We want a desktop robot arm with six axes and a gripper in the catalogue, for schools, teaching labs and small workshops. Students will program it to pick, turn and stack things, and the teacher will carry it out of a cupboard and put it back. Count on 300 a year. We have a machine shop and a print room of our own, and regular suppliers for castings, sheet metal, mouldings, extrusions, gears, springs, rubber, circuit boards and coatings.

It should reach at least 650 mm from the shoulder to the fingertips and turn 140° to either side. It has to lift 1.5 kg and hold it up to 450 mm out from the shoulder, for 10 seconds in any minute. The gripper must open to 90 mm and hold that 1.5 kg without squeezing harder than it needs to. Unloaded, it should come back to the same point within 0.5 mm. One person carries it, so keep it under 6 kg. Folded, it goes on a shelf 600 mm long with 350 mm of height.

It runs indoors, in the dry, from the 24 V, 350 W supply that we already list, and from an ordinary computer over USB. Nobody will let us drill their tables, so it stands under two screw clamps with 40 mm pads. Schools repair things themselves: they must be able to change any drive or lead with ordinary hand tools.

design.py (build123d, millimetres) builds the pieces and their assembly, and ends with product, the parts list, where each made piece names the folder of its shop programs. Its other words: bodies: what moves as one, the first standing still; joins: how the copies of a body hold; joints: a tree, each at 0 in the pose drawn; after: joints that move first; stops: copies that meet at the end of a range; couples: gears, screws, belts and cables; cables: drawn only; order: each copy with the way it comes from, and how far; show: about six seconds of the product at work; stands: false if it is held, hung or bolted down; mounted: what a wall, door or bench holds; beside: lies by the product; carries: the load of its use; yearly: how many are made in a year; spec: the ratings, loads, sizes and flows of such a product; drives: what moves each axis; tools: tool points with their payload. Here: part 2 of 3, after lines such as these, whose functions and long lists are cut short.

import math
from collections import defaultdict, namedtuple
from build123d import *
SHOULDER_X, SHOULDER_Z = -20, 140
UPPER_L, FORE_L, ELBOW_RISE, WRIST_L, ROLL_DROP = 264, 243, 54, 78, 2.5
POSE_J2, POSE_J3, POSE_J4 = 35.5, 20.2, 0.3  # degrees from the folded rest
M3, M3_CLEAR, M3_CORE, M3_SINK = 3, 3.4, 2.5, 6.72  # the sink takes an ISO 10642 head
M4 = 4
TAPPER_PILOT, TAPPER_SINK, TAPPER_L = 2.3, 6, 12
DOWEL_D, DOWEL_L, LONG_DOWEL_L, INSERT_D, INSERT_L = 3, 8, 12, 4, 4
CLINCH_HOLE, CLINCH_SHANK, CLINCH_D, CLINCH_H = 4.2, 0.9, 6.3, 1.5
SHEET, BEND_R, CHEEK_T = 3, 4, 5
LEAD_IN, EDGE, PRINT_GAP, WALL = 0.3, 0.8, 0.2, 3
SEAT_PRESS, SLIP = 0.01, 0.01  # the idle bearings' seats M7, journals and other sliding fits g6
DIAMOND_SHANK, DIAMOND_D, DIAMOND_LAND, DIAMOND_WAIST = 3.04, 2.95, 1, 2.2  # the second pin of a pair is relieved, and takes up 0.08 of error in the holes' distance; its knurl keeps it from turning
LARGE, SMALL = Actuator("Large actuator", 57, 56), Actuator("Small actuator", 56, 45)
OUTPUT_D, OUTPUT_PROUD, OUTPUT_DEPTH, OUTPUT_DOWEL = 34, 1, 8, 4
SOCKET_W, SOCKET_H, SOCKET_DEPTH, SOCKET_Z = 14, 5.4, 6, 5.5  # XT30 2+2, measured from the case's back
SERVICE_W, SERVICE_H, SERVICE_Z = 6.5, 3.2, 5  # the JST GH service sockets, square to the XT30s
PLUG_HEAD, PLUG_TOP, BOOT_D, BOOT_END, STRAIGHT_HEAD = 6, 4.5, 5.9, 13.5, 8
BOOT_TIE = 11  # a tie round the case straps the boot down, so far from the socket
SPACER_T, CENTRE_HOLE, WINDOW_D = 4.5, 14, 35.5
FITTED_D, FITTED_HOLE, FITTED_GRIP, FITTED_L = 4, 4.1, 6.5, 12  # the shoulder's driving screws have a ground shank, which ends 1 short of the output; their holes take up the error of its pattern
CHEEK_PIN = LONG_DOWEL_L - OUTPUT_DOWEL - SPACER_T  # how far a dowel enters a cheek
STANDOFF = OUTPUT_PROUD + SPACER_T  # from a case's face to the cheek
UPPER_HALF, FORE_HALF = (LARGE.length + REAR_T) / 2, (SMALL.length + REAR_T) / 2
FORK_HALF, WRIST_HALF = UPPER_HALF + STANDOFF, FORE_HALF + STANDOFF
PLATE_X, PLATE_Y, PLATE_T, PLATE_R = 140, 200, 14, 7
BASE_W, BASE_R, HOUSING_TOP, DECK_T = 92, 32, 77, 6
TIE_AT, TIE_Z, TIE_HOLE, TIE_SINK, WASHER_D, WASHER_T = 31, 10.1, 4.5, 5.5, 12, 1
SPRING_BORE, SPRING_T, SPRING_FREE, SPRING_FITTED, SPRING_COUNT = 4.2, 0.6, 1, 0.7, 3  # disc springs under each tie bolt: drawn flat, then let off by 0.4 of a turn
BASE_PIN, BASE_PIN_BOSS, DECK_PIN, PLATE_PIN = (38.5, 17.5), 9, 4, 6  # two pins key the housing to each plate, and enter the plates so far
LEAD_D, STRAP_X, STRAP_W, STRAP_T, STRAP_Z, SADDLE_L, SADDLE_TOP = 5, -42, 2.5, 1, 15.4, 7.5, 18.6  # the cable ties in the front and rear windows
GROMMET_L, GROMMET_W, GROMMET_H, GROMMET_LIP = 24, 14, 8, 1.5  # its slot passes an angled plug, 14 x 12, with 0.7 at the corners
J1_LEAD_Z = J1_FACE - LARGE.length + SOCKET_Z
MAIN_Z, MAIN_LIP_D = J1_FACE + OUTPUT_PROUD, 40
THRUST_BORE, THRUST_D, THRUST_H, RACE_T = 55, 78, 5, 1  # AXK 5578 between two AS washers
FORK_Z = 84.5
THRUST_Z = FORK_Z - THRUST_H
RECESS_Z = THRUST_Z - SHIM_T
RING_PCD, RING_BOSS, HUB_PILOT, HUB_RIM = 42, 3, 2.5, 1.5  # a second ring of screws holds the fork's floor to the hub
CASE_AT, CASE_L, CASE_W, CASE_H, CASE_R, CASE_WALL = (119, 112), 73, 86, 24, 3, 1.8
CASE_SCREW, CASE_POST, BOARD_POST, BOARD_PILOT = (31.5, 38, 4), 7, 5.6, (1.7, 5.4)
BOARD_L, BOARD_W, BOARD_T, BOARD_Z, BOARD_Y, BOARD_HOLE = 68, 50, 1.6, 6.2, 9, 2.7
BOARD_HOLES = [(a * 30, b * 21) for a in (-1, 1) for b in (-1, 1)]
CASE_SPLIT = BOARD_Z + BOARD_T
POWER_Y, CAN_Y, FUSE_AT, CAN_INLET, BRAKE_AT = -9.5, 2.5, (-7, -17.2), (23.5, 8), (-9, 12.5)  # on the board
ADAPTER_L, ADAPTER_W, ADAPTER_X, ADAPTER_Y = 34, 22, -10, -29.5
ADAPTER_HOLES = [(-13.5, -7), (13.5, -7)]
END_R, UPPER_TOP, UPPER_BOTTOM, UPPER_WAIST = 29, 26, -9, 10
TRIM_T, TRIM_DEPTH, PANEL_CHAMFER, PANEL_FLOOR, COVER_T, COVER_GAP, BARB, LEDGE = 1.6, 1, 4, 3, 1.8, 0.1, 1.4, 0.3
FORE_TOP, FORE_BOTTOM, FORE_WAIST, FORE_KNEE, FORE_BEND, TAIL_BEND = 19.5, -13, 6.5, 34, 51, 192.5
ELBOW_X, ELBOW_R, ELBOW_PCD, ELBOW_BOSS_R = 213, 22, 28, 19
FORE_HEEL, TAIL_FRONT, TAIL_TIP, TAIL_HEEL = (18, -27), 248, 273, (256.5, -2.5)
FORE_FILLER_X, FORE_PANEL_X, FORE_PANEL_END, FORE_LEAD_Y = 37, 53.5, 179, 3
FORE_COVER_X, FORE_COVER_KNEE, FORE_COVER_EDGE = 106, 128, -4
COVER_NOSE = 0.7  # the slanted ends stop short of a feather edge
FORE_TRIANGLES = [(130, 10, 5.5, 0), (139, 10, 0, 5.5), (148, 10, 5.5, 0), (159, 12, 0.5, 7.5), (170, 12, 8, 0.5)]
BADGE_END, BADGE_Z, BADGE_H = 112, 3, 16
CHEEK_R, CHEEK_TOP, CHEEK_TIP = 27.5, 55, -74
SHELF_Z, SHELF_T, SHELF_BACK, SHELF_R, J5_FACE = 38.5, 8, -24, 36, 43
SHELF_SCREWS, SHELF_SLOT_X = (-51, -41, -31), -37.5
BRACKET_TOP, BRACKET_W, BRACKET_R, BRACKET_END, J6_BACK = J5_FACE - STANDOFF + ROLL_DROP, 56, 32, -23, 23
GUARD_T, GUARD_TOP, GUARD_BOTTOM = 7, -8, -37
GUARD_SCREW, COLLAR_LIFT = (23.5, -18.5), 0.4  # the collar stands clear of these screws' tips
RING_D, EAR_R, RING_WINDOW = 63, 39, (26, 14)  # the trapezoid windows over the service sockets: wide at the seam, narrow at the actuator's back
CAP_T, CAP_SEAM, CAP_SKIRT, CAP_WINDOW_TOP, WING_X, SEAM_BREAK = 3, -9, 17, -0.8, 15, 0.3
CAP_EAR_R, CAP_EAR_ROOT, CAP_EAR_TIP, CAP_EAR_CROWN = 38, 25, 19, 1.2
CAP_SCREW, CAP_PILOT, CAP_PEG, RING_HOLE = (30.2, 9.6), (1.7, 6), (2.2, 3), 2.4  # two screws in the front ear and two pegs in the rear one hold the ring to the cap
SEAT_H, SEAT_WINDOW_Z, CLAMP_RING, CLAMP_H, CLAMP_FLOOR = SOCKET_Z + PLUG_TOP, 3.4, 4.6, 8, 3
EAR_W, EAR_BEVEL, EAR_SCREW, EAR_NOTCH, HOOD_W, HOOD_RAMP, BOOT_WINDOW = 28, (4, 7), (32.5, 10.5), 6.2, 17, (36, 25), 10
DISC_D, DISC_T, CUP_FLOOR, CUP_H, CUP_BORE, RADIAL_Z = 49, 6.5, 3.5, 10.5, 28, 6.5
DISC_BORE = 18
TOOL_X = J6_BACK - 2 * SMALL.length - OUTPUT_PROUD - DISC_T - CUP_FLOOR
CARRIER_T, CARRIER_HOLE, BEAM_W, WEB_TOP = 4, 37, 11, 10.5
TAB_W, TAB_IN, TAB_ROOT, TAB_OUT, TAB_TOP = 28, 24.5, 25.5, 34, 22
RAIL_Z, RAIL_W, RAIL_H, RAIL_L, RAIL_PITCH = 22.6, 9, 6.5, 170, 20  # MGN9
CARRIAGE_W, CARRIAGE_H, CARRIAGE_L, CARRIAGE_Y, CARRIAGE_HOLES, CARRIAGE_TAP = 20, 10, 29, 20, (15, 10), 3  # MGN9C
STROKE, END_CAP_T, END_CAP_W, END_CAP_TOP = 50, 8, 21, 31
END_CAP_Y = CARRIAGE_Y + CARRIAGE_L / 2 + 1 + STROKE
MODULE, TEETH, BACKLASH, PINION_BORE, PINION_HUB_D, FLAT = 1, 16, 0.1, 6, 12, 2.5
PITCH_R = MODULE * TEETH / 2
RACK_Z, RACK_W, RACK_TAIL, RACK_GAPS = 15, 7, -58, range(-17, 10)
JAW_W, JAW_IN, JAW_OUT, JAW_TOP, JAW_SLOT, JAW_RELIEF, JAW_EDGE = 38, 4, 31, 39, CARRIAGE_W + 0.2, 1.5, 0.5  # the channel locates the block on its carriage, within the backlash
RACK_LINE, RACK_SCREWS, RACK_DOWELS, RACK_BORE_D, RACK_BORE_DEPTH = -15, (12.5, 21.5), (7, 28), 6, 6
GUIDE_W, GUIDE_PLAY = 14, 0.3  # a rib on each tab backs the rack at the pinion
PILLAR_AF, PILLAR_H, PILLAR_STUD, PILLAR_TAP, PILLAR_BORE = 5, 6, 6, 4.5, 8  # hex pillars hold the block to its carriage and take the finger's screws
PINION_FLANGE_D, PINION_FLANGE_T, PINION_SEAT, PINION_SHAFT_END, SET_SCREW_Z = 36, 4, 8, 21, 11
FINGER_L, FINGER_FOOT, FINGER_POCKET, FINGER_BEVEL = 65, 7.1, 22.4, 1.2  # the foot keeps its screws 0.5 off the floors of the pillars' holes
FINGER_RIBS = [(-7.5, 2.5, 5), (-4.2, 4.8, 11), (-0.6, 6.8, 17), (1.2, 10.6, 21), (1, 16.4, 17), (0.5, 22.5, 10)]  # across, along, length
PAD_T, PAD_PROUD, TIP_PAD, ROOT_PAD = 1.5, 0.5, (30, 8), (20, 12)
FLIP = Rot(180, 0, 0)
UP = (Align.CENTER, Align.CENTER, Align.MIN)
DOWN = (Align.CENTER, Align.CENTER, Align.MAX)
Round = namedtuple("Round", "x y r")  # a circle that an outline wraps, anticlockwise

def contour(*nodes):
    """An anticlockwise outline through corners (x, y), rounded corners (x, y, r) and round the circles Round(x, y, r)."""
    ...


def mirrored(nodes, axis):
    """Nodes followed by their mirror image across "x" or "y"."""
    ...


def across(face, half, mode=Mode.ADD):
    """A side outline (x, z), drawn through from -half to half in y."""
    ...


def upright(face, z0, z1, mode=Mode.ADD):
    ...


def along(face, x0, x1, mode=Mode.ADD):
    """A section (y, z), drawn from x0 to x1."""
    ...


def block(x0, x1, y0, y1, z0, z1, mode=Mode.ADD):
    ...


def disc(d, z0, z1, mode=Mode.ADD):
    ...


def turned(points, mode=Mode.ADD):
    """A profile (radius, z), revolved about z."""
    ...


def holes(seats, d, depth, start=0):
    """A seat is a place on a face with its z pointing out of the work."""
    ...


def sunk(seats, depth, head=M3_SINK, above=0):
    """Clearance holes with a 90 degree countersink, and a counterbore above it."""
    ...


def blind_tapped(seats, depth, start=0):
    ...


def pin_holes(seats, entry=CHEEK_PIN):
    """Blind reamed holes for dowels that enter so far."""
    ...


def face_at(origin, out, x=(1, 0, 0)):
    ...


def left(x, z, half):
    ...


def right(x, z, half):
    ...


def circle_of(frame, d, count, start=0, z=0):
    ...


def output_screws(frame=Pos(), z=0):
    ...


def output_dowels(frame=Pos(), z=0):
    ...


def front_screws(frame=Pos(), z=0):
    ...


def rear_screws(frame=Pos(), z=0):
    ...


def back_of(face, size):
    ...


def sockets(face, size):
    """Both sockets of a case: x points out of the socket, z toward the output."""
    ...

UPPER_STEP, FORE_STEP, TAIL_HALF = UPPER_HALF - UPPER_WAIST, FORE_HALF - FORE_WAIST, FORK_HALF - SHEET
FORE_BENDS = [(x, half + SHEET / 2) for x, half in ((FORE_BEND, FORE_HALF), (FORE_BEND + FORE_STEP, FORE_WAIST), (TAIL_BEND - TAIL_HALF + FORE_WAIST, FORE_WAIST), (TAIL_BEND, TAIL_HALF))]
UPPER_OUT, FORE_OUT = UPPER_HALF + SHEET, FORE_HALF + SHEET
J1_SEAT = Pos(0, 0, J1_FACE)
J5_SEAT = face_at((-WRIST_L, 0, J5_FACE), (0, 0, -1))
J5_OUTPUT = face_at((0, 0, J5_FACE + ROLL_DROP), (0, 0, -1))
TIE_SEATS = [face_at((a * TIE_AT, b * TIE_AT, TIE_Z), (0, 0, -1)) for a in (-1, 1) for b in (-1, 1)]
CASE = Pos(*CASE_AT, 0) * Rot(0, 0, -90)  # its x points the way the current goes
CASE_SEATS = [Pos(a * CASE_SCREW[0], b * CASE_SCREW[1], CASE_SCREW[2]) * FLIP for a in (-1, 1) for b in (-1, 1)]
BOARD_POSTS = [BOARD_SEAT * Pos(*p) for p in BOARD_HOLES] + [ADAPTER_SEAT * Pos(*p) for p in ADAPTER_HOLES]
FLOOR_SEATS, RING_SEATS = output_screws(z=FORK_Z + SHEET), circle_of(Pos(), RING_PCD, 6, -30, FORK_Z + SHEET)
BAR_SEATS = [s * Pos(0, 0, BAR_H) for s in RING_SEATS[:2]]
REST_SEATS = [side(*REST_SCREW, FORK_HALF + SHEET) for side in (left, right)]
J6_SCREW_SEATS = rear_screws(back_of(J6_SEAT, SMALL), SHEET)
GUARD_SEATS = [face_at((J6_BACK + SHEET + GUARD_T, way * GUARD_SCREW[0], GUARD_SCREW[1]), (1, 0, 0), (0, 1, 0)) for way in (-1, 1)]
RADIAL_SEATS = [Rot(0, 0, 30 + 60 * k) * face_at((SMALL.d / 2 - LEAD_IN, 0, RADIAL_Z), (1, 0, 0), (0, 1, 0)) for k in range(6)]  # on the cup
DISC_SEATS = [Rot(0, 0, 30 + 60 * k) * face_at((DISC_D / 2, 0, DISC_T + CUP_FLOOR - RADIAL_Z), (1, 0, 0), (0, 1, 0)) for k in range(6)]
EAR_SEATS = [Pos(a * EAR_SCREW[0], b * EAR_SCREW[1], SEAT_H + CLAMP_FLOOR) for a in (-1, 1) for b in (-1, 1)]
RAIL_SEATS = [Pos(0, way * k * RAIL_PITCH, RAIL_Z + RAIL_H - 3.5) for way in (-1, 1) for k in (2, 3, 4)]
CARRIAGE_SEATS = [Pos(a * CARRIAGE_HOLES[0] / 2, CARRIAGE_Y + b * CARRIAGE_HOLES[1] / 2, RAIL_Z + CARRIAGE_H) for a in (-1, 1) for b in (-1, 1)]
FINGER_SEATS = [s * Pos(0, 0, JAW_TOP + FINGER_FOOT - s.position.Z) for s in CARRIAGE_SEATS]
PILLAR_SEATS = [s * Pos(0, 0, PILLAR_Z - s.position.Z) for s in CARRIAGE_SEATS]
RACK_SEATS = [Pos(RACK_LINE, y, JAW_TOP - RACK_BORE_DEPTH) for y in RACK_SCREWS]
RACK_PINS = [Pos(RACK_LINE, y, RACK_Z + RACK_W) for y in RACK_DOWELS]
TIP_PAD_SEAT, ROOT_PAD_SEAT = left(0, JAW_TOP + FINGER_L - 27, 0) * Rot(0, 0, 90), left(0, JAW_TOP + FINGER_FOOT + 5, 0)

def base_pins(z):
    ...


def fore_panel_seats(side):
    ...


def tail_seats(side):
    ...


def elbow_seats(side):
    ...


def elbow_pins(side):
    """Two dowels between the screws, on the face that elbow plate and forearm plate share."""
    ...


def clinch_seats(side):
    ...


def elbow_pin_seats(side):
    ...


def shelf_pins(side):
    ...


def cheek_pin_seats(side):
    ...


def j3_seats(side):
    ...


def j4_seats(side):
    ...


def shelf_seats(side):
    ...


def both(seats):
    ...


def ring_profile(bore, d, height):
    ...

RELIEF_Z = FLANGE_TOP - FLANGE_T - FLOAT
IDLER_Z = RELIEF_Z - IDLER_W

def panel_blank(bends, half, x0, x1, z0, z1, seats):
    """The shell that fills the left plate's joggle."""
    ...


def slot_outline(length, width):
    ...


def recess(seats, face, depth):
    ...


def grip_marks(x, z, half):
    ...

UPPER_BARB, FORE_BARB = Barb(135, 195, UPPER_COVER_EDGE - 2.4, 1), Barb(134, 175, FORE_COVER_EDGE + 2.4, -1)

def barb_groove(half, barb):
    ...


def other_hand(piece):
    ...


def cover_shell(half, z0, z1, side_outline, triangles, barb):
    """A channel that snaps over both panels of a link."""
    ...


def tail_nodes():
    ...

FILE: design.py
def badge_outline(gap=0):
    half = BADGE_H / 2 + gap
    return contour((FORE_PANEL_X + 0.5 - 5 * gap, half), (FORE_PANEL_X + 0.5 - 5 * gap, -half), Round(BADGE_END - BADGE_H / 2, 0, half))


def make_forearm_panel_left():
    with BuildPart() as panel:
        panel_blank(FORE_BENDS, FORE_OUT, FORE_PANEL_X, FORE_PANEL_END, FORE_BOTTOM, FORE_TOP, fore_panel_seats(left))
        recess([left(0, BADGE_Z, FORE_OUT)], badge_outline(PRINT_GAP), TRIM_DEPTH)
        grip_marks(90, FORE_TOP - 5.5, FORE_OUT)
        barb_groove(FORE_OUT, FORE_BARB)
        sunk(fore_panel_seats(left), PANEL_FLOOR, TAPPER_SINK, FORE_HALF)
    return panel.part


def make_forearm_panel_right():
    return other_hand(make_forearm_panel_left())


def make_forearm_cover():
    high, notch = FORE_TOP + 3, FORE_BENDS[2][0] + 2
    with BuildPart() as cover:
        cover_shell(FORE_OUT, FORE_BOTTOM, FORE_TOP, contour((FORE_COVER_X, high), (FORE_COVER_X, FORE_TOP + COVER_NOSE), (FORE_COVER_KNEE, FORE_COVER_EDGE, 8),
                                                           (FORE_PANEL_END, FORE_COVER_EDGE, 1), (FORE_PANEL_END, high)), FORE_TRIANGLES, FORE_BARB)
        upright(contour(*mirrored([(notch, -FORE_WAIST), (notch + 14, -FORE_WAIST - 14)], "x")), FORE_TOP, high, Mode.SUBTRACT)
    return cover.part


def make_badge():
    with BuildPart() as badge:
        upright(badge_outline(), -TRIM_DEPTH, TRIM_T - TRIM_DEPTH)
    return badge.part


def make_tail_block():
    with BuildPart() as tail:
        across(contour((TAIL_FRONT, FORE_TOP, 3), (TAIL_FRONT, TAIL_HEEL[1] - 1, 2), *tail_nodes()), TAIL_HALF)
        holes(both(tail_seats), TAPPER_PILOT, TAPPER_L + 1)
    return tail.part


def cheek_blank(outline, half):
    """A 5 mm plate on the left side, with its outer edge chamfered."""
    with BuildPart() as blank:
        extrude(Plane.XZ.offset(half) * outline, CHEEK_T, dir=(0, -1, 0))
        chamfer(blank.faces().sort_by(Axis.Y)[0].edges(), EDGE)
    return blank.part


def elbow_outline():
    return contour(Round(FORE_L, -ELBOW_RISE, ELBOW_R), Round(ELBOW_X, 0, ELBOW_R))


ELBOW_CENTRES = [(FORE_L, -ELBOW_RISE), (ELBOW_X, 0)]


def elbow_plate(side):
    with BuildPart() as plate:
        add(cheek_blank(elbow_outline(), FORK_HALF))
        if side is right:
            mirror(about=Plane.XZ, mode=Mode.REPLACE)
        holes([side(x, z, FORK_HALF + CHEEK_T) for x, z in ELBOW_CENTRES], CENTRE_HOLE, CHEEK_T)
        sunk(j3_seats(side) + elbow_seats(side), CHEEK_T)
        pin_holes(elbow_pin_seats(side))
    return plate.part


def make_elbow_plate_left():
    return elbow_plate(left)


def make_elbow_plate_right():
    return elbow_plate(right)


# ================================================================ wrist
def cheek_outline():
    return contour(Round(0, 0, CHEEK_R), (-8, CHEEK_TOP, 6), (CHEEK_TIP - 2, CHEEK_TOP, 1.2), (-62, SHELF_Z, 2), (-42.5, SHELF_Z, 3), (-16, 3, 3), (-35.5, 3, 1.2))


def wrist_cheek(side):
    with BuildPart() as cheek:
        add(cheek_blank(cheek_outline(), WRIST_HALF))
        if side is right:
            mirror(about=Plane.XZ, mode=Mode.REPLACE)
        holes([side(0, 0, WRIST_HALF + CHEEK_T)], CENTRE_HOLE, CHEEK_T)
        sunk(j4_seats(side) + shelf_seats(side), CHEEK_T)
        pin_holes(cheek_pin_seats(side))
    return cheek.part


def make_wrist_cheek_left():
    return wrist_cheek(left)


def make_wrist_cheek_right():
    return wrist_cheek(right)


def nosed_outline(centre, radius, half, back):
    """A strip whose front end is an arc about J5."""
    corner = centre - math.sqrt(radius**2 - half**2)
    return Face(Wire([Edge.make_line((corner, -half), (back, -half)), Edge.make_line((back, -half), (back, half)), Edge.make_line((back, half), (corner, half)),
                      Edge.make_three_point_arc((corner, half), (centre - radius, 0), (corner, -half))]))


def shelf_slot():
    return Pos(SHELF_SLOT_X, 0) * Rot(0, 0, 90) * slot_outline(GROMMET_L, GROMMET_W)


SHELF_POCKET_D = SMALL.d + 0.2
SHELF_CASE_SEATS = front_screws(J5_SEAT, J5_FACE - SHELF_Z)


def make_shelf():
    top = SHELF_Z + SHELF_T
    with BuildPart() as shelf:
        upright(nosed_outline(-WRIST_L, SHELF_R, WRIST_HALF, SHELF_BACK), SHELF_Z, top)
        holes([J5_SEAT], SHELF_POCKET_D, SHELF_T)
        holes([J5_SEAT], WINDOW_D, SHELF_T, -SHELF_T)
        upright(shelf_slot(), SHELF_Z, top, Mode.SUBTRACT)
        chamfer(shelf.faces().sort_by(Axis.Z)[-1].edges(), LEAD_IN)
        chamfer(shelf.faces().sort_by(Axis.Z)[0].inner_wires().sort_by(Axis.X)[-1].edges(), LEAD_IN)
        sunk(SHELF_CASE_SEATS, J5_FACE - SHELF_Z)
        blind_tapped(both(shelf_seats), 8, CHEEK_T)
        holes(both(shelf_pins), DOWEL_D, DOWEL_L - CHEEK_PIN + 1)
    return shelf.part


def ring_windows(seam, narrow):
    """A trapezoid window through each side of a ring, square to its ears and open at the seam."""
    across(contour(*mirrored([(RING_WINDOW[0] / 2, seam), (RING_WINDOW[1] / 2, narrow, 2.5)], "y")), RING_D, Mode.SUBTRACT)


PLUG_ROOM, PLUG_REACH = SOCKET_W / 2 + PRINT_GAP, SMALL.d / 2 + PLUG_HEAD + PRINT_GAP


CAP_SCREW_SEATS = [Pos(-CAP_SCREW[0], way * CAP_SCREW[1], -CAP_SKIRT) * FLIP for way in (-1, 1)]
CAP_PEG_SEATS = [Pos(CAP_SCREW[0], way * CAP_SCREW[1], CAP_SEAM) for way in (-1, 1)]


def cap_plan():
    """Cap and ring seen from above, with a tapered and crowned ear over each plug."""
    root = math.sqrt(RING_D**2 - CAP_EAR_ROOT**2) / 2
    with BuildSketch() as plan:
        Circle(RING_D / 2)
        add(contour(*mirrored(mirrored([(root, -CAP_EAR_ROOT / 2), (CAP_EAR_R - CAP_EAR_CROWN, -CAP_EAR_TIP / 2, 4), (CAP_EAR_R, -3, 20)], "x"), "y")))
        fillet([v for v in plan.vertices() if abs(abs(v.Y) - CAP_EAR_ROOT / 2) < 0.01], 2)
    return plan.sketch.face()


def make_j5_cap():
    with BuildPart() as cap:  # z = 0 is the actuator's back
        upright(cap_plan(), CAP_SEAM, CAP_T)
        chamfer(cap.edges().group_by(Axis.Z)[-1] + cap.edges().group_by(Axis.Z)[0], SEAM_BREAK)
        disc(SMALL.d + 2 * PRINT_GAP, CAP_SEAM, 0, Mode.SUBTRACT)
        block(-PLUG_REACH, PLUG_REACH, -PLUG_ROOM, PLUG_ROOM, CAP_SEAM, SOCKET_H / 2 - SOCKET_Z + PRINT_GAP, Mode.SUBTRACT)
        ring_windows(CAP_SEAM, CAP_WINDOW_TOP)
        sunk(rear_screws(z=CAP_T), CAP_T)
        holes(CAP_SCREW_SEATS, *CAP_PILOT, CAP_SKIRT + CAP_SEAM)
        with Locations(*CAP_PEG_SEATS):
            Cone(CAP_PEG[0] / 2 - LEAD_IN, CAP_PEG[0] / 2, CAP_PEG[1], align=DOWN)
    return cap.part


def make_j5_ring():
    foot = SHELF_Z + SHELF_T + LEAD_IN - J5_FACE - SMALL.length
    with BuildPart() as ring:  # under the cap, with two wings that reach down the actuator's rear to the shelf
        upright(cap_plan(), -CAP_SKIRT, CAP_SEAM)
        chamfer(ring.edges().group_by(Axis.Z)[-1], SEAM_BREAK)
        disc(RING_D, foot, -CAP_SKIRT)
        across(contour((-RING_D, foot), (WING_X + 3, foot), (WING_X, -CAP_SKIRT, 9), (-RING_D, -CAP_SKIRT)), RING_D, Mode.SUBTRACT)
        disc(SMALL.d + 2 * PRINT_GAP, foot, CAP_SEAM, Mode.SUBTRACT)
        block(-PLUG_REACH, PLUG_REACH, -PLUG_ROOM, PLUG_ROOM, foot, CAP_SEAM, Mode.SUBTRACT)
        holes(CAP_SCREW_SEATS, RING_HOLE, CAP_SKIRT + CAP_SEAM)
        holes(CAP_PEG_SEATS, RING_HOLE, CAP_PEG[1] + 0.6)
    return ring.part


BRACKET_SEATS, BRACKET_PINS = output_screws(J5_OUTPUT, STANDOFF + SHEET), output_dowels(J5_OUTPUT, STANDOFF + SHEET)

def make_l_bracket():
    back, under = J6_BACK + SHEET, BRACKET_TOP - SHEET
    with BuildPart() as bracket:
        across(contour((J6_BACK, BRACKET_END), (back, BRACKET_END), (back, BRACKET_TOP, BEND_R + SHEET), (-40, BRACKET_TOP), (-40, under), (J6_BACK, under, BEND_R)), BRACKET_W)
        upright(nosed_outline(0, BRACKET_R, BRACKET_W / 2, back + 1), BRACKET_END, BRACKET_TOP, Mode.INTERSECT)
        disc(CENTRE_HOLE, under, BRACKET_TOP, Mode.SUBTRACT)
        sunk(BRACKET_SEATS + J6_SCREW_SEATS, SHEET)
        holes(GUARD_SEATS, M3, SHEET, GUARD_T)
        holes(BRACKET_PINS, DOWEL_D, SHEET)
    return bracket.part


def make_bracket_guard():
    face, back = J6_BACK + SHEET, J6_BACK + SHEET + GUARD_T
    with BuildPart() as guard:
        across(contour((J6_BACK + PRINT_GAP, GUARD_BOTTOM), (face + 1, GUARD_BOTTOM, 1), (back, GUARD_BOTTOM + 9, 3), (back, GUARD_TOP, 2), (face, GUARD_TOP),
                       (face, BRACKET_END - PRINT_GAP), (J6_BACK + PRINT_GAP, BRACKET_END - PRINT_GAP)), BRACKET_W / 2)
        sunk(GUARD_SEATS, GUARD_T)
    return guard.part


def collar_plan():
    """A ring round a small actuator, with a straight-sided and crowned ear over each plug."""
    with BuildSketch() as plan:
        Circle(EAR_R)
        Rectangle(2 * EAR_R + 2, EAR_W, mode=Mode.INTERSECT)
        fillet(plan.vertices().filter_by(lambda v: abs(v.Y) > 1), 2)
        Circle(RING_D / 2)
        fillet(plan.vertices().filter_by(lambda v: abs(v.Y) > 1 and abs(v.X) < RING_D / 2), 1.5)
    return plan.sketch.face()


def make_collar_seat():
    with BuildPart() as seat:  # z = 0 is the actuator's back
        upright(collar_plan(), COLLAR_LIFT, SEAT_H)
        turned([(EAR_R - EAR_BEVEL[0], 0), (EAR_R + EAR_BEVEL[0], 0), (EAR_R + EAR_BEVEL[0], 2 * EAR_BEVEL[1])], Mode.SUBTRACT)  # the ears swing past J4's plug and its tie
        disc(SMALL.d + 2 * PRINT_GAP, 0, SEAT_H, Mode.SUBTRACT)
        block(-PLUG_REACH, PLUG_REACH, -PLUG_ROOM, PLUG_ROOM, SOCKET_Z - SOCKET_H / 2 - PRINT_GAP, SEAT_H, Mode.SUBTRACT)
        ring_windows(SEAT_H, SEAT_WINDOW_Z)
        holes(EAR_SEATS, INSERT_D, INSERT_L + 2, CLAMP_FLOOR)
    return seat.part


def make_collar_clamp():
    rim, top = SEAT_H + CLAMP_RING, SEAT_H + CLAMP_H
    with BuildPart() as hoods:  # a hood round each plug's boot, on a wall that ramps up from the ring
        disc(RING_D - 1.6, rim, top)
        along(contour(*mirrored([(HOOD_RAMP[0] / 2, rim), (HOOD_RAMP[1] / 2, top, 3)], "y")), -EAR_R, EAR_R, Mode.INTERSECT)
        with BuildSketch(Plane.XY.offset(rim)):
            Circle(EAR_R)
            Rectangle(2 * EAR_R + 2, HOOD_W, mode=Mode.INTERSECT)
        extrude(amount=top - rim)
    with BuildPart() as clamp:
        upright(collar_plan(), SEAT_H, rim)
        chamfer(clamp.edges().group_by(Axis.Z)[0], SEAM_BREAK)
        add(hoods.part)
        disc(SMALL.d + 2 * PRINT_GAP, SEAT_H, top, Mode.SUBTRACT)
        with BuildSketch(Plane.XY.offset(SEAT_H)):
            RectangleRounded(2 * PLUG_REACH + 1, BOOT_WINDOW, 1)
        extrude(amount=CLAMP_H, mode=Mode.SUBTRACT)
        holes(EAR_SEATS, M3_CLEAR, CLAMP_FLOOR)
        for seat in EAR_SEATS:  # a notch for each screw's head, open at the ear's corner
            out = math.degrees(math.atan2(seat.position.Y, seat.position.X / 4))
            extrude(seat * Rot(0, 0, out) * contour(Round(0, 0, EAR_NOTCH / 2), (8, -EAR_NOTCH), (8, EAR_NOTCH)), CLAMP_H, dir=(0, 0, 1), mode=Mode.SUBTRACT)
    return clamp.part


def make_adapter_disc():
    with BuildPart() as adapter:
        turned(ring_profile(DISC_BORE, DISC_D, DISC_T))
        sunk(output_screws(z=DISC_T), DISC_T)
        holes(output_dowels(z=DISC_T), DOWEL_D, DISC_T)
        blind_tapped(DISC_SEATS, 6)
    return adapter.part


def cup_profile():
    big, bore, c = SMALL.d / 2, DISC_D / 2 + 0.05, LEAD_IN
    return [(CUP_BORE / 2, 0), (big - c, 0), (big, c), (big, CUP_H - c), (big - c, CUP_H), (bore + c, CUP_H), (bore, CUP_H - c), (bore, CUP_FLOOR), (CUP_BORE / 2, CUP_FLOOR)]


def make_adapter_cup():
    with BuildPart() as cup:
        turned(cup_profile())
        sunk(rear_screws(z=CUP_FLOOR), CUP_FLOOR)
        holes(RADIAL_SEATS, M3_CLEAR, 4)
        with Locations(*[s * Pos(0, 0, LEAD_IN) for s in RADIAL_SEATS]):
            Cone(M3_CLEAR / 2, M3_SINK / 2 + LEAD_IN, (M3_SINK - M3_CLEAR) / 2 + LEAD_IN, align=DOWN, mode=Mode.SUBTRACT)
    return cup.part


# ================================================================ gripper
def carrier_outline(reach=END_CAP_Y - PRINT_GAP):
    quarter = [(TAB_OUT, TAB_W / 2, 1.2), (TAB_ROOT, TAB_W / 2), Round(0, 0, END_R), (BEAM_W / 2, 34, 14), (BEAM_W / 2, reach)]
    return contour(*mirrored(mirrored(quarter, "y"), "x"))


def make_rail_carrier():
    with BuildPart() as carrier:
        upright(carrier_outline(), 0, CARRIER_T)
        disc(CARRIER_HOLE, 0, CARRIER_T, Mode.SUBTRACT)
        sunk(front_screws(z=CARRIER_T), CARRIER_T)
        holes(RAIL_SEATS, M3, RAIL_Z + RAIL_H)
    return carrier.part


def make_rail_support():
    with BuildPart() as support:
        upright(carrier_outline(END_CAP_Y), CARRIER_T, WEB_TOP)
        block(-BEAM_W / 2, BEAM_W / 2, -END_CAP_Y, END_CAP_Y, CARRIER_T, RAIL_Z)
        tab = contour(*mirrored([(TAB_OUT, TAB_W / 2, 1.2), (TAB_IN, TAB_W / 2), (TAB_IN, GUIDE_W / 2), (JAW_W / 2 + GUIDE_PLAY, GUIDE_W / 2)], "x"))
        for turn in (0, 180):  # a square block on each side, with its rib
            upright(Rot(0, 0, turn) * tab, WEB_TOP, TAB_TOP)
        hollow = contour(*mirrored([(BEAM_W / 2 - 2, CARRIER_T), (BEAM_W / 2 - 2, RAIL_Z - 6), (0.5, RAIL_Z - WALL)], "y"))
        for k in (-4, -3, -2, 1, 2, 3):  # the beam is hollow between its screws
            extrude(Plane.XZ.offset(-k * RAIL_PITCH - 4) * hollow, RAIL_PITCH - 8, dir=(0, 1, 0), mode=Mode.SUBTRACT)
        for y in (END_CAP_Y, -END_CAP_Y - END_CAP_T):
            extrude(Plane.XZ.offset(-y) * contour(*mirrored([(END_CAP_W / 2, 0, 1), (END_CAP_W / 2, END_CAP_TOP, 1)], "y")), END_CAP_T, dir=(0, 1, 0))
        chamfer([e for k in (0, -1) for e in support.faces().sort_by(Axis.Y)[k].edges()], EDGE)
        disc(CARRIER_HOLE, 0, CARRIER_T + 2, Mode.SUBTRACT)
        disc(MODULE * (TEETH + 4), 0, RAIL_Z, Mode.SUBTRACT)
        holes(RAIL_SEATS, M3_CLEAR, RAIL_Z + RAIL_H)
    return support.part


def pinion_hub_profile():
    big, neck, shaft = PINION_FLANGE_D / 2, PINION_HUB_D / 2, PINION_BORE / 2 - 0.01
    return [(0, 0), (big, 0), (big, PINION_FLANGE_T), (neck, PINION_FLANGE_T), (neck, PINION_SEAT), (shaft, PINION_SEAT), (shaft, PINION_SHAFT_END - LEAD_IN), (shaft - LEAD_IN, PINION_SHAFT_END), (0, PINION_SHAFT_END)]


def make_pinion_hub():
    with BuildPart() as hub:
        turned(pinion_hub_profile())
        block(FLAT, PINION_BORE, -PINION_BORE, PINION_BORE, PINION_SEAT + 0.5, PINION_SHAFT_END, Mode.SUBTRACT)
        block(-PINION_BORE, PINION_BORE, FLAT, PINION_BORE, PINION_SEAT + 0.5, PINION_SHAFT_END, Mode.SUBTRACT)
        sunk(output_screws(z=PINION_FLANGE_T), PINION_FLANGE_T)
        holes(output_dowels(z=PINION_FLANGE_T), DOWEL_D, PINION_FLANGE_T)
    return hub.part


def rack_outline():
    return contour((MODULE - PITCH_R, RACK_TAIL), (MODULE - PITCH_R, JAW_OUT), (-JAW_W / 2, JAW_OUT, 1), (-JAW_W / 2, RACK_TAIL, 2))


def make_rack():
    slope, root, tip = math.tan(math.radians(20)), 1.25 * MODULE, MODULE
    half = math.pi * MODULE / 4 + BACKLASH / 2
    gap = contour(*mirrored([(-PITCH_R - root, -half + root * slope), (-PITCH_R + tip, -half - tip * slope)], "x"))
    with BuildPart() as rack:
        upright(rack_outline(), RACK_Z, RACK_Z + RACK_W)
        extrude([Pos(0, k * math.pi * MODULE, RACK_Z) * gap for k in RACK_GAPS], RACK_W, dir=(0, 0, 1), mode=Mode.SUBTRACT)
        holes(RACK_SEATS, M3, JAW_TOP)
        holes(RACK_PINS, DOWEL_D, RACK_W)
    return rack.part


def make_jaw_block():
    heel = RACK_Z + RACK_W
    with BuildPart() as jaw:
        block(-JAW_W / 2, JAW_W / 2, JAW_IN, JAW_OUT, heel, JAW_TOP)
        fillet(jaw.edges().filter_by(Axis.Z), 1)
        chamfer(jaw.edges().group_by(Axis.Z)[-1], JAW_EDGE)
        block(-JAW_SLOT / 2, JAW_SLOT / 2, 0, JAW_OUT, heel, RAIL_Z + CARRIAGE_H, Mode.SUBTRACT)
        block(0, JAW_W, 0, JAW_OUT, heel, heel + JAW_RELIEF, Mode.SUBTRACT)  # the other jaw's rack passes here
        holes(PILLAR_SEATS, M3_CLEAR, PILLAR_STUD)
        holes(PILLAR_SEATS, PILLAR_BORE, PILLAR_H, -PILLAR_H)
        holes(RACK_SEATS, M3_CLEAR, JAW_TOP - heel)
        holes(RACK_SEATS, RACK_BORE_D, RACK_BORE_DEPTH, -RACK_BORE_DEPTH)
        holes([s * FLIP for s in RACK_PINS], DOWEL_D, DOWEL_L / 2 + 0.5)  # with the channel they fix the mesh
        holes([s * FLIP for s in RACK_PINS], DOWEL_D - 0.2, DOWEL_L / 2 + 1)
    return jaw.part


def tip_pad_outline(gap=0):
    return slot_outline(*(size + 2 * gap for size in TIP_PAD))


def root_pad_outline(gap=0):
    return contour(*[(a * (ROOT_PAD[0] / 2 + gap), b * (ROOT_PAD[1] / 2 + gap), 2 + gap) for a, b in ((1, -1), (1, 1), (-1, 1), (-1, -1))])


def make_tip_pad():
    with BuildPart() as pad:
        upright(tip_pad_outline(), -PAD_T, 0)
    return pad.part


def make_root_pad():
    with BuildPart() as pad:
        upright(root_pad_outline(), -PAD_T, 0)
    return pad.part


def make_finger():
    foot, tip, half = JAW_TOP + FINGER_FOOT, JAW_TOP + FINGER_L, JAW_W / 2
    heel, bend, knuckle, nail = (JAW_OUT - 2, foot + 0.5), (11.2, foot + 13.5), (11.2, foot + 17), (11, tip - 11)
    taper, bevel = (half - 2) / (tip - foot), contour((2, -2 - FINGER_BEVEL), (2, 2), (-2 - FINGER_BEVEL, 2))
    back = face_at((0, *knuckle), (0, nail[1] - knuckle[1], knuckle[0] - nail[0]), (-1, 0, 0))
    with BuildPart() as finger:
        along(contour((PAD_PROUD, JAW_TOP), (JAW_OUT, JAW_TOP), (JAW_OUT, foot - 1.5), heel, (*bend, 4), (*nail, 3), (PAD_PROUD + 1.2, tip), (PAD_PROUD, tip)), -half, half)
        across(contour(*mirrored([(half, JAW_TOP), (half, foot, 3), (2, tip, 1.5)], "y")), JAW_OUT, Mode.INTERSECT)
        for way in (-1, 1):  # a bevel on each edge of the back runs out toward the tip
            loft([Pos(way * (half - taper * (z - foot)), y, z) * Rot(0, 0, 45 - 45 * way) * bevel for y, z in (heel, bend, nail, (PAD_PROUD + 3, tip))], ruled=True, mode=Mode.SUBTRACT)
        along(contour((knuckle[0] + 0.2, foot, 7), (JAW_OUT, foot), (JAW_OUT, knuckle[1]), (knuckle[0] + 0.2, knuckle[1])), -FINGER_POCKET / 2, FINGER_POCKET / 2, Mode.SUBTRACT)
        for x, y, length in FINGER_RIBS:
            extrude(back * Pos(x, y, -0.5) * Rot(0, 0, -45) * slot_outline(length, 1.8), 1.5, dir=Plane(back).z_dir)
        recess([TIP_PAD_SEAT], tip_pad_outline(PRINT_GAP), PAD_T)
        recess([ROOT_PAD_SEAT], root_pad_outline(PRINT_GAP), PAD_T)
        sunk(FINGER_SEATS, FINGER_FOOT, above=FINGER_L)
        holes(PILLAR_SEATS, PILLAR_AF + 1.3, PILLAR_H + PRINT_GAP, -PILLAR_H - PRINT_GAP)  # the pillars locate the finger
    return finger.part


# ================================================================ board case
def make_separation_board():
    with BuildPart() as board:
        with BuildSketch():
            Rectangle(BOARD_L, BOARD_W)
            with Locations(*BOARD_HOLES):
                Circle(BOARD_HOLE / 2, mode=Mode.SUBTRACT)
        extrude(amount=BOARD_T)
    return board.part


def case_outline(inset=0):
    return contour(*[(a * (CASE_L / 2 - inset), b * (CASE_W / 2 - inset), CASE_R - inset) for a, b in ((1, -1), (1, 1), (-1, 1), (-1, -1))])


def case_posts(d, z0, z1):
    with Locations(*[(s.position.X, s.position.Y, z0) for s in CASE_SEATS]):
        Cylinder(d / 2, z1 - z0, align=UP)


def make_board_tray():
    with BuildPart() as tray:
        upright(case_outline(), 0, CASE_SPLIT)
        upright(case_outline(CASE_WALL), CASE_WALL, CASE_SPLIT, Mode.SUBTRACT)
        case_posts(CASE_POST + 1.6, 0, CASE_SCREW[2] + 1.6)
        case_posts(CASE_POST, 0, CASE_SPLIT)
        for post in BOARD_POSTS:
            with Locations(post):
                Cylinder(BOARD_POST / 2, post.position.Z, align=DOWN)
        holes(BOARD_POSTS, *BOARD_PILOT)
        sunk(CASE_SEATS, CASE_SPLIT, TAPPER_SINK, CASE_SCREW[2])
    return tray.part


def make_board_hood():
    half, roof = CASE_L / 2, CASE_H - CASE_WALL
    with BuildPart() as hood:
        upright(case_outline(), CASE_SPLIT, CASE_H)
        chamfer(hood.edges().group_by(Axis.Z)[-1], EDGE)
        upright(case_outline(CASE_WALL), CASE_SPLIT, roof, Mode.SUBTRACT)
        case_posts(CASE_POST, CASE_SPLIT, roof)
        holes(CASE_SEATS, TAPPER_PILOT, TAPPER_L + 1)
        for x0, x1, y, width in ((-half, half, POWER_Y, 14.4), (0, half, CAN_Y, 6.6)):  # notches for the XT30 and JST GH plugs
            block(x0, x1, BOARD_Y + y - width / 2, BOARD_Y + y + width / 2, CASE_SPLIT, CASE_SPLIT + 5.8, Mode.SUBTRACT)
        block(ADAPTER_X - 6.5, ADAPTER_X + 6.5, -CASE_W / 2, ADAPTER_Y, CASE_SPLIT, CASE_SPLIT + 7, Mode.SUBTRACT)  # USB-C
        with BuildSketch(Plane.XY.offset(roof)):
            with Locations((FUSE_AT[0], BOARD_Y + FUSE_AT[1])):  # the fuse is pulled from outside
                RectangleRounded(17.5, 8, 1)
            with Locations((BRAKE_AT[0], BOARD_Y + BRAKE_AT[1] - 4)):  # vents over the brake resistors and the lamp
                with GridLocations(4, 0, 7, 1):
                    SlotOverall(33, 2, rotation=90)
        extrude(amount=CASE_WALL, mode=Mode.SUBTRACT)
    return hood.part


# ================================================================ bought parts
def socket_outline(grip=0):
    """XT30 2+2, keyed by two cut corners."""
    w, h = (SOCKET_W + grip) / 2, (SOCKET_H + grip) / 2
    return contour((-w, -h), (w - 1.4, -h), (w, 1.4 - h), (w, h - 1.4), (w - 1.4, h), (-w, h))


def actuator_case(size):
    r = size.d / 2
    with BuildPart() as case:
        disc(size.d, -size.length, 0)
        chamfer(case.edges().filter_by(GeomType.CIRCLE), 0.4)
        for z in (-6, 11 - size.length):  # seams of the front and rear covers
            turned([(r - 0.3, z), (r, z - 0.3), (r, z + 0.3)], Mode.SUBTRACT)
        disc(OUTPUT_D + 0.4, -OUTPUT_DEPTH, 0, Mode.SUBTRACT)
        disc(22, -size.length, 0.5 - size.length, Mode.SUBTRACT)
        with Locations(*circle_of(Pos(), size.d, 6, 30, -4)):
            Box(4, 4.5, 3.4, mode=Mode.SUBTRACT)
        with Locations(*circle_of(Pos(), size.d - 4, 6, 30, -4)):  # the front cover's screws, in their notches
            Cylinder(1.5, 3.4)
        heads = [side(x, 20 - size.length, r) for side in (left, right) for x in (-4.5, 4.5)]
        holes(heads, 3.4, 0.9)
        with Locations(*heads):
            cross_recess(0, 2.2, 1.6)
        for socket in sockets(Pos(), size):
            extrude(socket * (Plane.YZ.offset(-SOCKET_DEPTH) * socket_outline()), SOCKET_DEPTH + 1, mode=Mode.SUBTRACT)
        with Locations(*circle_of(Pos(), size.d, 2, 90, SERVICE_Z - size.length)):
            Box(7, SERVICE_W, SERVICE_H, mode=Mode.SUBTRACT)
        holes(front_screws() + rear_screws(back_of(Pos(), size)), M3, 6.5)
    return case.part


def actuator_output():
    with BuildPart() as output:
        disc(OUTPUT_D, -OUTPUT_DEPTH, OUTPUT_PROUD)
        holes([Pos(0, 0, OUTPUT_PROUD)], 9, 1.5)
        holes([Pos(0, 0, OUTPUT_PROUD)], 3, 4)
        holes(output_screws(z=OUTPUT_PROUD), M3, 7)
        holes(output_dowels(z=OUTPUT_PROUD), DOWEL_D, OUTPUT_DOWEL)
    return output.part


def plug(angled):
    with BuildPart() as body:
        along(socket_outline(0.03), -SOCKET_DEPTH, 0)
        block(0, PLUG_HEAD if angled else STRAIGHT_HEAD, -SOCKET_W / 2, SOCKET_W / 2, -SOCKET_H / 2, PLUG_TOP if angled else SOCKET_H / 2)
        if angled:
            with Locations((PLUG_HEAD / 2, 0, PLUG_TOP)):
                Cylinder(BOOT_D / 2, BOOT_END - PLUG_TOP, align=UP)
    return body.part


def ring(bore, d, z0, z1):
    with BuildPart() as body:
        disc(d, z0, z1)
        disc(bore, z0, z1, Mode.SUBTRACT)
    return body.part


def hex_socket(z, flats, depth):
    with BuildSketch(Plane.XY.offset(z)) as socket:
        RegularPolygon(flats / 2, 6, major_radius=False)
    extrude(socket.sketch, -depth, mode=Mode.SUBTRACT)


def sunk_screw(length):
    with BuildPart() as screw:
        turned([(0, -length), (M3 / 2 - 0.3, -length), (M3 / 2, 0.3 - length), (M3 / 2, (M3 - M3_SINK) / 2), (M3_SINK / 2, 0), (0, 0)])
        hex_socket(0, 2, 1.3)
    return screw.part


def fitted_screw():
    shank = (FITTED_D - SLIP) / 2
    with BuildPart() as screw:
        turned([(0, -FITTED_L), (M3 / 2 - 0.3, -FITTED_L), (M3 / 2, 0.3 - FITTED_L), (M3 / 2, -FITTED_GRIP), (shank - LEAD_IN, -FITTED_GRIP), (shank, LEAD_IN - FITTED_GRIP),
                (shank, shank - M3_SINK / 2), (M3_SINK / 2, 0), (0, 0)])
        hex_socket(0, 2, 1.3)
    return screw.part


def disc_spring():
    bore, rim, land, rise = SPRING_BORE / 2, WASHER_D / 2, 0.4, SPRING_FITTED - SPRING_T
    with BuildPart() as spring:  # drawn as fitted
        turned([(bore, 0), (bore + land, 0), (rim - land, rise), (rim, rise), (rim, SPRING_FITTED), (rim - land, SPRING_FITTED), (bore + land, SPRING_T), (bore, SPRING_T)])
    return spring.part


def cap_screw(d, length):
    head, flats = {M3: (5.5, 2.5), M4: (7, 3)}[d]
    with BuildPart() as screw:
        turned([(0, -length), (d / 2 - 0.35, -length), (d / 2, 0.35 - length), (d / 2, 0), (head / 2, 0), (head / 2, d - 0.3), (head / 2 - 0.3, d), (0, d)])
        hex_socket(d, flats, 0.55 * d)
    return screw.part


def cross_recess(z, span, depth):
    with Locations((0, 0, z)):
        Box(span, 0.7, depth, align=DOWN, mode=Mode.SUBTRACT)
        Box(0.7, span, depth, align=DOWN, mode=Mode.SUBTRACT)


def tapping_screw():
    with BuildPart() as screw:
        turned([(0, -TAPPER_L), (0.1, -TAPPER_L), (M3 / 2, 3.6 - TAPPER_L), (M3 / 2, -1.5), (TAPPER_SINK / 2, 0), (0, 0)])
        cross_recess(0, 2.8, 1.2)
    return screw.part


def pan_screw(length):
    with BuildPart() as screw:
        turned([(0, -length), (0.2, -length), (1.1, 1.76 - length), (1.1, 0), (2.1, 0), (2.1, 1.06), (1.4, 1.83), (0, 1.83)])
        cross_recess(1.83, 2.2, 1)
    return screw.part


def set_screw():
    with BuildPart() as screw:
        turned([(0, -4), (1.15, -4), (M3 / 2, -3.64), (M3 / 2, 0), (0, 0)])
        hex_socket(0, 1.5, 1.5)
    return screw.part


def dowel(length):
    with BuildPart() as pin:
        disc(DOWEL_D, 0, length)
        chamfer(pin.edges().filter_by(GeomType.CIRCLE), LEAD_IN)
    return pin.part


def diamond_pin(length, shank):
    """A shank, drawn over its knurl, and a relieved head whose two lands lie on y."""
    with BuildPart() as pin:
        disc(DIAMOND_D, shank, length)
        chamfer(pin.edges().group_by(Axis.Z)[-1], LEAD_IN)
        upright(contour(*mirrored(mirrored([(DIAMOND_WAIST / 2, 0.4), (DIAMOND_LAND / 2 - 0.1, DOWEL_D / 2 + 0.05)], "y"), "x")), shank, length, Mode.INTERSECT)
        disc(DIAMOND_SHANK, 0, shank)
        chamfer(pin.edges().group_by(Axis.Z)[0], LEAD_IN)
    return pin.part


def clinch_nut():
    with BuildPart() as nut:
        disc(CLINCH_D, 0, CLINCH_H)
        disc(CLINCH_HOLE, -CLINCH_SHANK, 0)
        disc(M3, -CLINCH_SHANK, CLINCH_H, Mode.SUBTRACT)
    return nut.part


def hex_pillar():
    with BuildPart() as pillar:
        with BuildSketch():
            RegularPolygon(PILLAR_AF / 2, 6, major_radius=False)
        extrude(amount=PILLAR_H)
        turned([(0, -PILLAR_STUD), (M3 / 2 - 0.3, -PILLAR_STUD), (M3 / 2, 0.3 - PILLAR_STUD), (M3 / 2, 0), (0, 0)])
        holes([Pos(0, 0, PILLAR_H)], M3, PILLAR_TAP)
    return pillar.part


def rail_section(gap=0):
    w, top = RAIL_W / 2 + gap, RAIL_Z + RAIL_H + gap
    return contour(*mirrored([(w, RAIL_Z), (w, top - 3.2), (w - 0.9, top - 2.3), (w, top - 1.4), (w, top)], "y"))


def rail():
    seats = [Pos(0, k * RAIL_PITCH, RAIL_Z + RAIL_H) for k in range(-4, 5)]
    with BuildPart() as body:
        across(rail_section(), RAIL_L / 2)
        holes(seats, 6, 3.5)
        holes(seats, 3.5, RAIL_H)
    return body.part


def carriage():
    with BuildPart() as body:
        block(-CARRIAGE_W / 2, CARRIAGE_W / 2, CARRIAGE_Y - CARRIAGE_L / 2, CARRIAGE_Y + CARRIAGE_L / 2, RAIL_Z + 2, RAIL_Z + CARRIAGE_H)
        with Locations(*[Pos(x, CARRIAGE_Y, RAIL_Z + 6) * Rot(90, 0, 0) for x in (-7.2, 7.2)]):
            Cylinder(1.4, CARRIAGE_L + 2)  # the wipers' screws
        across(rail_section(0.03), RAIL_L / 2, Mode.SUBTRACT)
        holes(CARRIAGE_SEATS, M3, CARRIAGE_TAP)
    return body.part


PINION_Z = RACK_Z - OUTPUT_PROUD
SET_SCREW_SEATS = [Rot(0, 0, turn) * face_at((FLAT + 4, 0, SET_SCREW_Z), (1, 0, 0), (0, 1, 0)) for turn in (0, 90)]


def pinion():
    pressure = math.radians(20)
    base, root = PITCH_R * math.cos(pressure), PITCH_R - 1.25 * MODULE

    def involute(a):
        return math.tan(a) - a

    def half_tooth(r):
        return (math.pi * MODULE - BACKLASH) / (4 * PITCH_R) + involute(pressure) - involute(math.acos(min(base / r, 1)))

    def spot(r, k, way):
        angle = 2 * math.pi * k / TEETH + way * half_tooth(r)
        return Vector(r * math.cos(angle), r * math.sin(angle))

    flank = [base + (PITCH_R + MODULE - base) * (i / 5) ** 1.5 for i in range(6)]
    edges = []
    for k in range(TEETH):
        up, down = [spot(r, k, -1) for r in flank], [spot(r, k, 1) for r in flank[::-1]]
        edges += [Edge.make_line(spot(root, k, -1), up[0]), Edge.make_spline(up), Edge.make_line(up[-1], down[0]), Edge.make_spline(down),
                  Edge.make_line(down[-1], spot(root, k, 1)), Edge.make_line(spot(root, k, 1), spot(root, k + 1, -1))]
    with BuildPart() as gear:
        upright(Face(Wire(edges)), PINION_Z, PINION_Z + RACK_W)
        disc(PINION_HUB_D, PINION_SEAT, PINION_Z)
        disc(PINION_BORE, 0, PINION_SHAFT_END, Mode.SUBTRACT)
        holes(SET_SCREW_SEATS, M3, 4.5)
    return gear.part


def split_grommet():
    with BuildPart() as bush:  # drawn squeezed round its lead, and without its slit
        upright(slot_outline(GROMMET_L + 0.2, GROMMET_W + 0.2), -GROMMET_H, 0)
        upright(slot_outline(GROMMET_L + 2 * GROMMET_LIP, GROMMET_W + 2 * GROMMET_LIP), 0, 1)
        disc(LEAD_D, -GROMMET_H, 1, Mode.SUBTRACT)
    return bush.part


def cable_tie():
    r = LEAD_D / 2
    with BuildPart() as tie:
        for grow, mode in ((STRAP_T, Mode.ADD), (0, Mode.SUBTRACT)):
            along(contour((-r - grow, STRAP_Z - grow), (r + grow, STRAP_Z - grow), Round(0, J1_LEAD_Z, r + grow)), STRAP_X - STRAP_W / 2, STRAP_X + STRAP_W / 2, mode)
        block(STRAP_X - 2.2, STRAP_X + 2.2, r + STRAP_T / 2, r + 4.5, J1_LEAD_Z - 4, J1_LEAD_Z)
    return tie.part

def plug_tie(size):
    """Round a case and the boot of its angled plug, in the socket's frame."""
    r, z = size.d / 2, BOOT_TIE - STRAP_W / 2
    with BuildPart() as tie:
        for grow, mode in ((STRAP_T, Mode.ADD), (0, Mode.SUBTRACT)):
            upright(contour(Round(-r, 0, r + grow), Round(PLUG_HEAD / 2, 0, BOOT_D / 2 + grow)), z, z + STRAP_W, mode)
        with Locations(Pos(-r, 0, BOOT_TIE) * Rot(0, 0, 45) * Pos(r + STRAP_T / 2, 0, 0)):
            Box(4, 4, 4.4, align=(Align.MIN, Align.CENTER, Align.CENTER))
    return tie.part


def usb_adapter():
    with BuildPart() as module:
        block(-ADAPTER_L / 2, ADAPTER_L / 2, -ADAPTER_W / 2, ADAPTER_W / 2, 0, BOARD_T)
        across(Pos(0, BOARD_T + 1.6) * slot_outline(9, 3.3), ADAPTER_W / 2)  # USB-C socket
        block(-5, 5, -ADAPTER_W / 2, 3.5, BOARD_T, 6, Mode.SUBTRACT)
        recess([right(0, BOARD_T + 1.6, ADAPTER_W / 2)], slot_outline(8.3, 2.5), 6)
        block(-3.5, 3.5, -7, 0, BOARD_T, BOARD_T + 1.4)  # controller
        block(-ADAPTER_L / 2, 4.5 - ADAPTER_L / 2, -2, 5, BOARD_T, BOARD_T + 4.2)  # CAN socket, JST GH
        holes([Pos(*p, BOARD_T) for p in ADAPTER_HOLES], BOARD_HOLE, BOARD_T)
    return module.part


# ================================================================ where each copy goes, and in which order
UPPER = Pos(SHOULDER_X, 0, SHOULDER_Z) * Rot(0, -POSE_J2, 0)
FORE = UPPER * Pos(UPPER_L, 0, 0) * Rot(0, POSE_J3, 0) * Pos(-FORE_L, 0, ELBOW_RISE)
WRIST = FORE * Rot(0, POSE_J4, 0)
YAW = WRIST * Pos(-WRIST_L, 0, -ROLL_DROP)
TOOL = YAW * face_at((TOOL_X, 0, 0), (-1, 0, 0), (0, 0, 1))
FRAMES = {"base": Pos(), "fork": Pos(), "upper arm": UPPER, "forearm": FORE, "wrist": WRIST, "roll bracket": YAW, "gripper": TOOL,
          "pinion": TOOL, "right jaw": TOOL, "left jaw": TOOL * Rot(0, 0, 180)}
places, bodies, joins = defaultdict(list), {body: [] for body in FRAMES}, []


def place(piece, body, at=Pos()):
    """Books a copy on a body, and gives its name."""
    places[piece].append(FRAMES[body] * at)
    bodies[body].append(f"{piece}-{len(places[piece])}")
    return bodies[body][-1]


def point(body, at):
    return [round(v, 3) for v in (FRAMES[body] * at).position]


def heading(body, at):
    return [round(v, 5) for v in Plane(FRAMES[body] * at).z_dir]


def step(copies, body, way=Pos(), travel=60):
    """These copies come in along the z of way."""
    return {"put": [copies] if isinstance(copies, str) else list(copies), "from": heading(body, way), "travel": travel}


def screws(piece, body, seats, travel=40):
    return step([place(piece, body, s) for s in seats], body, seats[0], travel)


def group(name, steps, body, way=Pos(), travel=120):
    return [{"group": name, "steps": steps}, step("@" + name, body, way, travel)]


def pressed(piece, body, seats, host, travel=15):
    """Copies that are pressed into host along their own z."""
    put = screws(piece, body, seats, travel)
    joins.extend([copy, host, "press"] for copy in put["put"])
    return put


def pin_pair(body, seats, host, entry, length=DOWEL_L):
    """A dowel and a diamond pin, pressed so deep into host at two seats; the pin's lands stand square to the line between them."""
    first, second = (s * Pos(0, 0, -entry) for s in seats)
    second = face_at(second.position, Plane(second).z_dir, second.position - first.position)
    names = ("Dowel", "Diamond pin") if length == DOWEL_L else ("Long dowel", "Long diamond pin")
    pins = [place(name, body, at) for name, at in zip(names, (first, second))]
    joins.extend([pin, host, "press"] for pin in pins)
    return step(pins, body, first, 15)


def drive_pins(body, face, host, spaced=False):
    """The pins that a driven piece gets while it lies free; they push into the output on that face, through a front spacer if there is one."""
    seats = [s * FLIP for s in output_dowels(face, STANDOFF if spaced else OUTPUT_PROUD)]
    return pin_pair(body, seats, host, CHEEK_PIN, LONG_DOWEL_L) if spaced else pin_pair(body, seats, host, DOWEL_L - OUTPUT_DOWEL)


def pinned(piece, body, face):
    """A hub, disc or spacer that gets its pins aside, and goes onto an output."""
    copy = place(piece, body, face * HUB_SEAT)
    return group(copy + " with its pins", [{"put": [copy]}, drive_pins(body, face, copy)], body, face, 30)


def spaced(body, face, host):
    """A plate gets its long pins, and the front spacer is slid over them."""
    return [drive_pins(body, face, host, True), step(place("Front spacer", body, face * HUB_SEAT), body, face * FLIP, 20)]


def actuator(size, body, face, driven, output_face, plugs):
    """The step that puts an actuator, steps that plug it, and the names of its case and output."""
    case, output = place(size.name + " case", body, face), place(size.name + " output", driven, output_face)
    steps, plugging = [{"put": [case, output]}], []
    for kind, socket in zip(plugs, sockets(face, size)):
        joins.append([copy := place(kind + " plug", body, socket), case, "press"])
        plugging.append(step(copy, body, socket * Rot(0, 90, 0), SOCKET_DEPTH + 2))
    return steps, plugging, [case, output]


def clevis_drive(size, body, face, driven, output_face, plugs, clock=0):
    """An actuator of J2, J3 or J4 with its rear spacer, idle bearing and flange."""
    steps, plugging, parts = actuator(size, body, face, driven, output_face * Rot(0, 0, clock), plugs)
    back, idle = back_of(face, size), back_of(output_face, size)
    spacer, flange = place("Rear spacer", body, back), place("Rear flange", driven, idle)
    outer, inner = place("Idle bearing outer ring", body, back * Pos(0, 0, IDLER_Z)), place("Idle bearing inner ring", driven, idle * Pos(0, 0, IDLER_Z))
    joins.append([outer, spacer, "press"])
    steps += [step(spacer, body, back), screws("Screw M3x10", body, rear_screws(back, RELIEF_Z)), step([outer, inner], body, back, 20), step(flange, body, back, 20)]
    return steps, plugging, parts


def tied_plug(plugging, size, body, socket, case):
    """The steps that plug a lead which swings with its joint, and strap the plug's boot to its case."""
    tie = place(size.name + " tie", body, socket)
    joins.extend([tie, host, "tie"] for host in (case, *plugging["put"]))
    return [plugging, {"put": [tie], "in_place": "tied"}]


def collar(body, face):
    at = face * Pos(0, 0, -SMALL.length)
    seat = place("Collar seat", body, at)
    inserts = pressed("Insert", body, [at * s * Pos(0, 0, -CLAMP_FLOOR) for s in EAR_SEATS], seat, 10)
    return [step(seat, body, at * FLIP, 30), inserts, step(place("Collar clamp", body, at), body, at, 60), screws("Cap screw M3x8", body, [at * s for s in EAR_SEATS], 15)]


def side_panel(body, name, side, seats):
    panel = place(name, body)
    return panel, [step(panel, body, side(0, 0, 0)), screws("Tapping screw", body, seats(side))]


def trim(piece, body, seats, panel):
    copies = [place(piece, body, s) for s in seats]
    joins.extend([copy, panel, "glue"] for copy in copies)
    return step(copies, body, seats[0], 10)


def forearm_plate_steps(side, hand):
    """A forearm plate gets the elbow's nuts and dowels while it still lies free."""
    plate = place("Forearm plate " + hand, "forearm")
    return [{"put": [plate]}, pressed("Clinch nut", "forearm", clinch_seats(side), plate, 10), pin_pair("forearm", elbow_pins(side), plate, DOWEL_L - CHEEK_PIN)]


SIDES = ((left, "left"), (right, "right"))

LEFT, RIGHT, HUB_SEAT = left(0, 0, 0), right(0, 0, 0), Pos(0, 0, OUTPUT_PROUD)

# Base with J1
_, j1_plugs, J1 = actuator(LARGE, "base", J1_SEAT, "fork", J1_SEAT, ("Straight", "Straight"))
deck, main_outer, main_inner = place("Bearing plate", "base"), place("Main bearing outer ring", "base", Pos(0, 0, MAIN_Z)), place("Main bearing inner ring", "fork", Pos(0, 0, MAIN_Z))
base_plate, straps, hub = place("Base plate", "base"), [place("Cable tie", "base", Rot(0, 0, turn)) for turn in (0, 180)], place("Turntable hub", "fork")
joins += [[main_outer, deck, "press"], *([strap, base_plate, "tie"] for strap in straps)]
base_steps = [
    {"put": [base_plate]}, pin_pair("base", base_pins(PLATE_T), base_plate, PLATE_PIN, LONG_DOWEL_L), step(place("Base housing", "base"), "base"),
    *group("J1 drive", [{"put": [deck]}, pin_pair("base", [s * FLIP for s in base_pins(HOUSING_TOP)], deck, DECK_PIN, LONG_DOWEL_L), step([main_outer, main_inner], "base", travel=20), step(J1, "base", FLIP, 30),
                        screws("Screw M3x12", "base", front_screws(z=RECESS_Z))], "base"),
    screws("Washer", "base", TIE_SEATS, 15),
    *[step([place("Disc spring", "base", s * Pos(0, 0, WASHER_T + k * SPRING_FITTED) * (Pos() if k % 2 else Pos(0, 0, SPRING_FITTED) * FLIP)) for s in TIE_SEATS], "base", FLIP, 15) for k in range(SPRING_COUNT)],
    screws("Cap screw M4x75", "base", [s * Pos(0, 0, WASHER_T + SPRING_COUNT * SPRING_FITTED) for s in TIE_SEATS], 90),
    *j1_plugs, {"put": straps, "in_place": "tied"},
    step(place("Thrust shim", "base", Pos(0, 0, RECESS_Z)), "base"),
    *group("turntable", [{"put": [hub]}, drive_pins("fork", J1_SEAT, hub), pin_pair("fork", output_dowels(z=FORK_Z), hub, DOWEL_L - HUB_PILOT)], "fork", travel=60),
    step([place("Thrust bearing cage", "base", Pos(0, 0, THRUST_Z)), place("Thrust bearing washer", "fork", Pos(0, 0, FORK_Z - RACE_T))], "base"),
    step(place("Fork", "fork"), "fork"), screws("Screw M3x20", "fork", FLOOR_SEATS), screws("Screw M3x8", "fork", RING_SEATS[2:]),
    step(place("Clamp bar", "fork"), "fork", travel=90), screws("Screw M3x16", "fork", BAR_SEATS),
    step(place("Rest block", "fork"), "fork", travel=90), *[screws("Tapping screw", "fork", [s]) for s in REST_SEATS]]

# Board case
tray, hood = place("Board tray", "base", CASE), place("Board hood", "base", CASE)
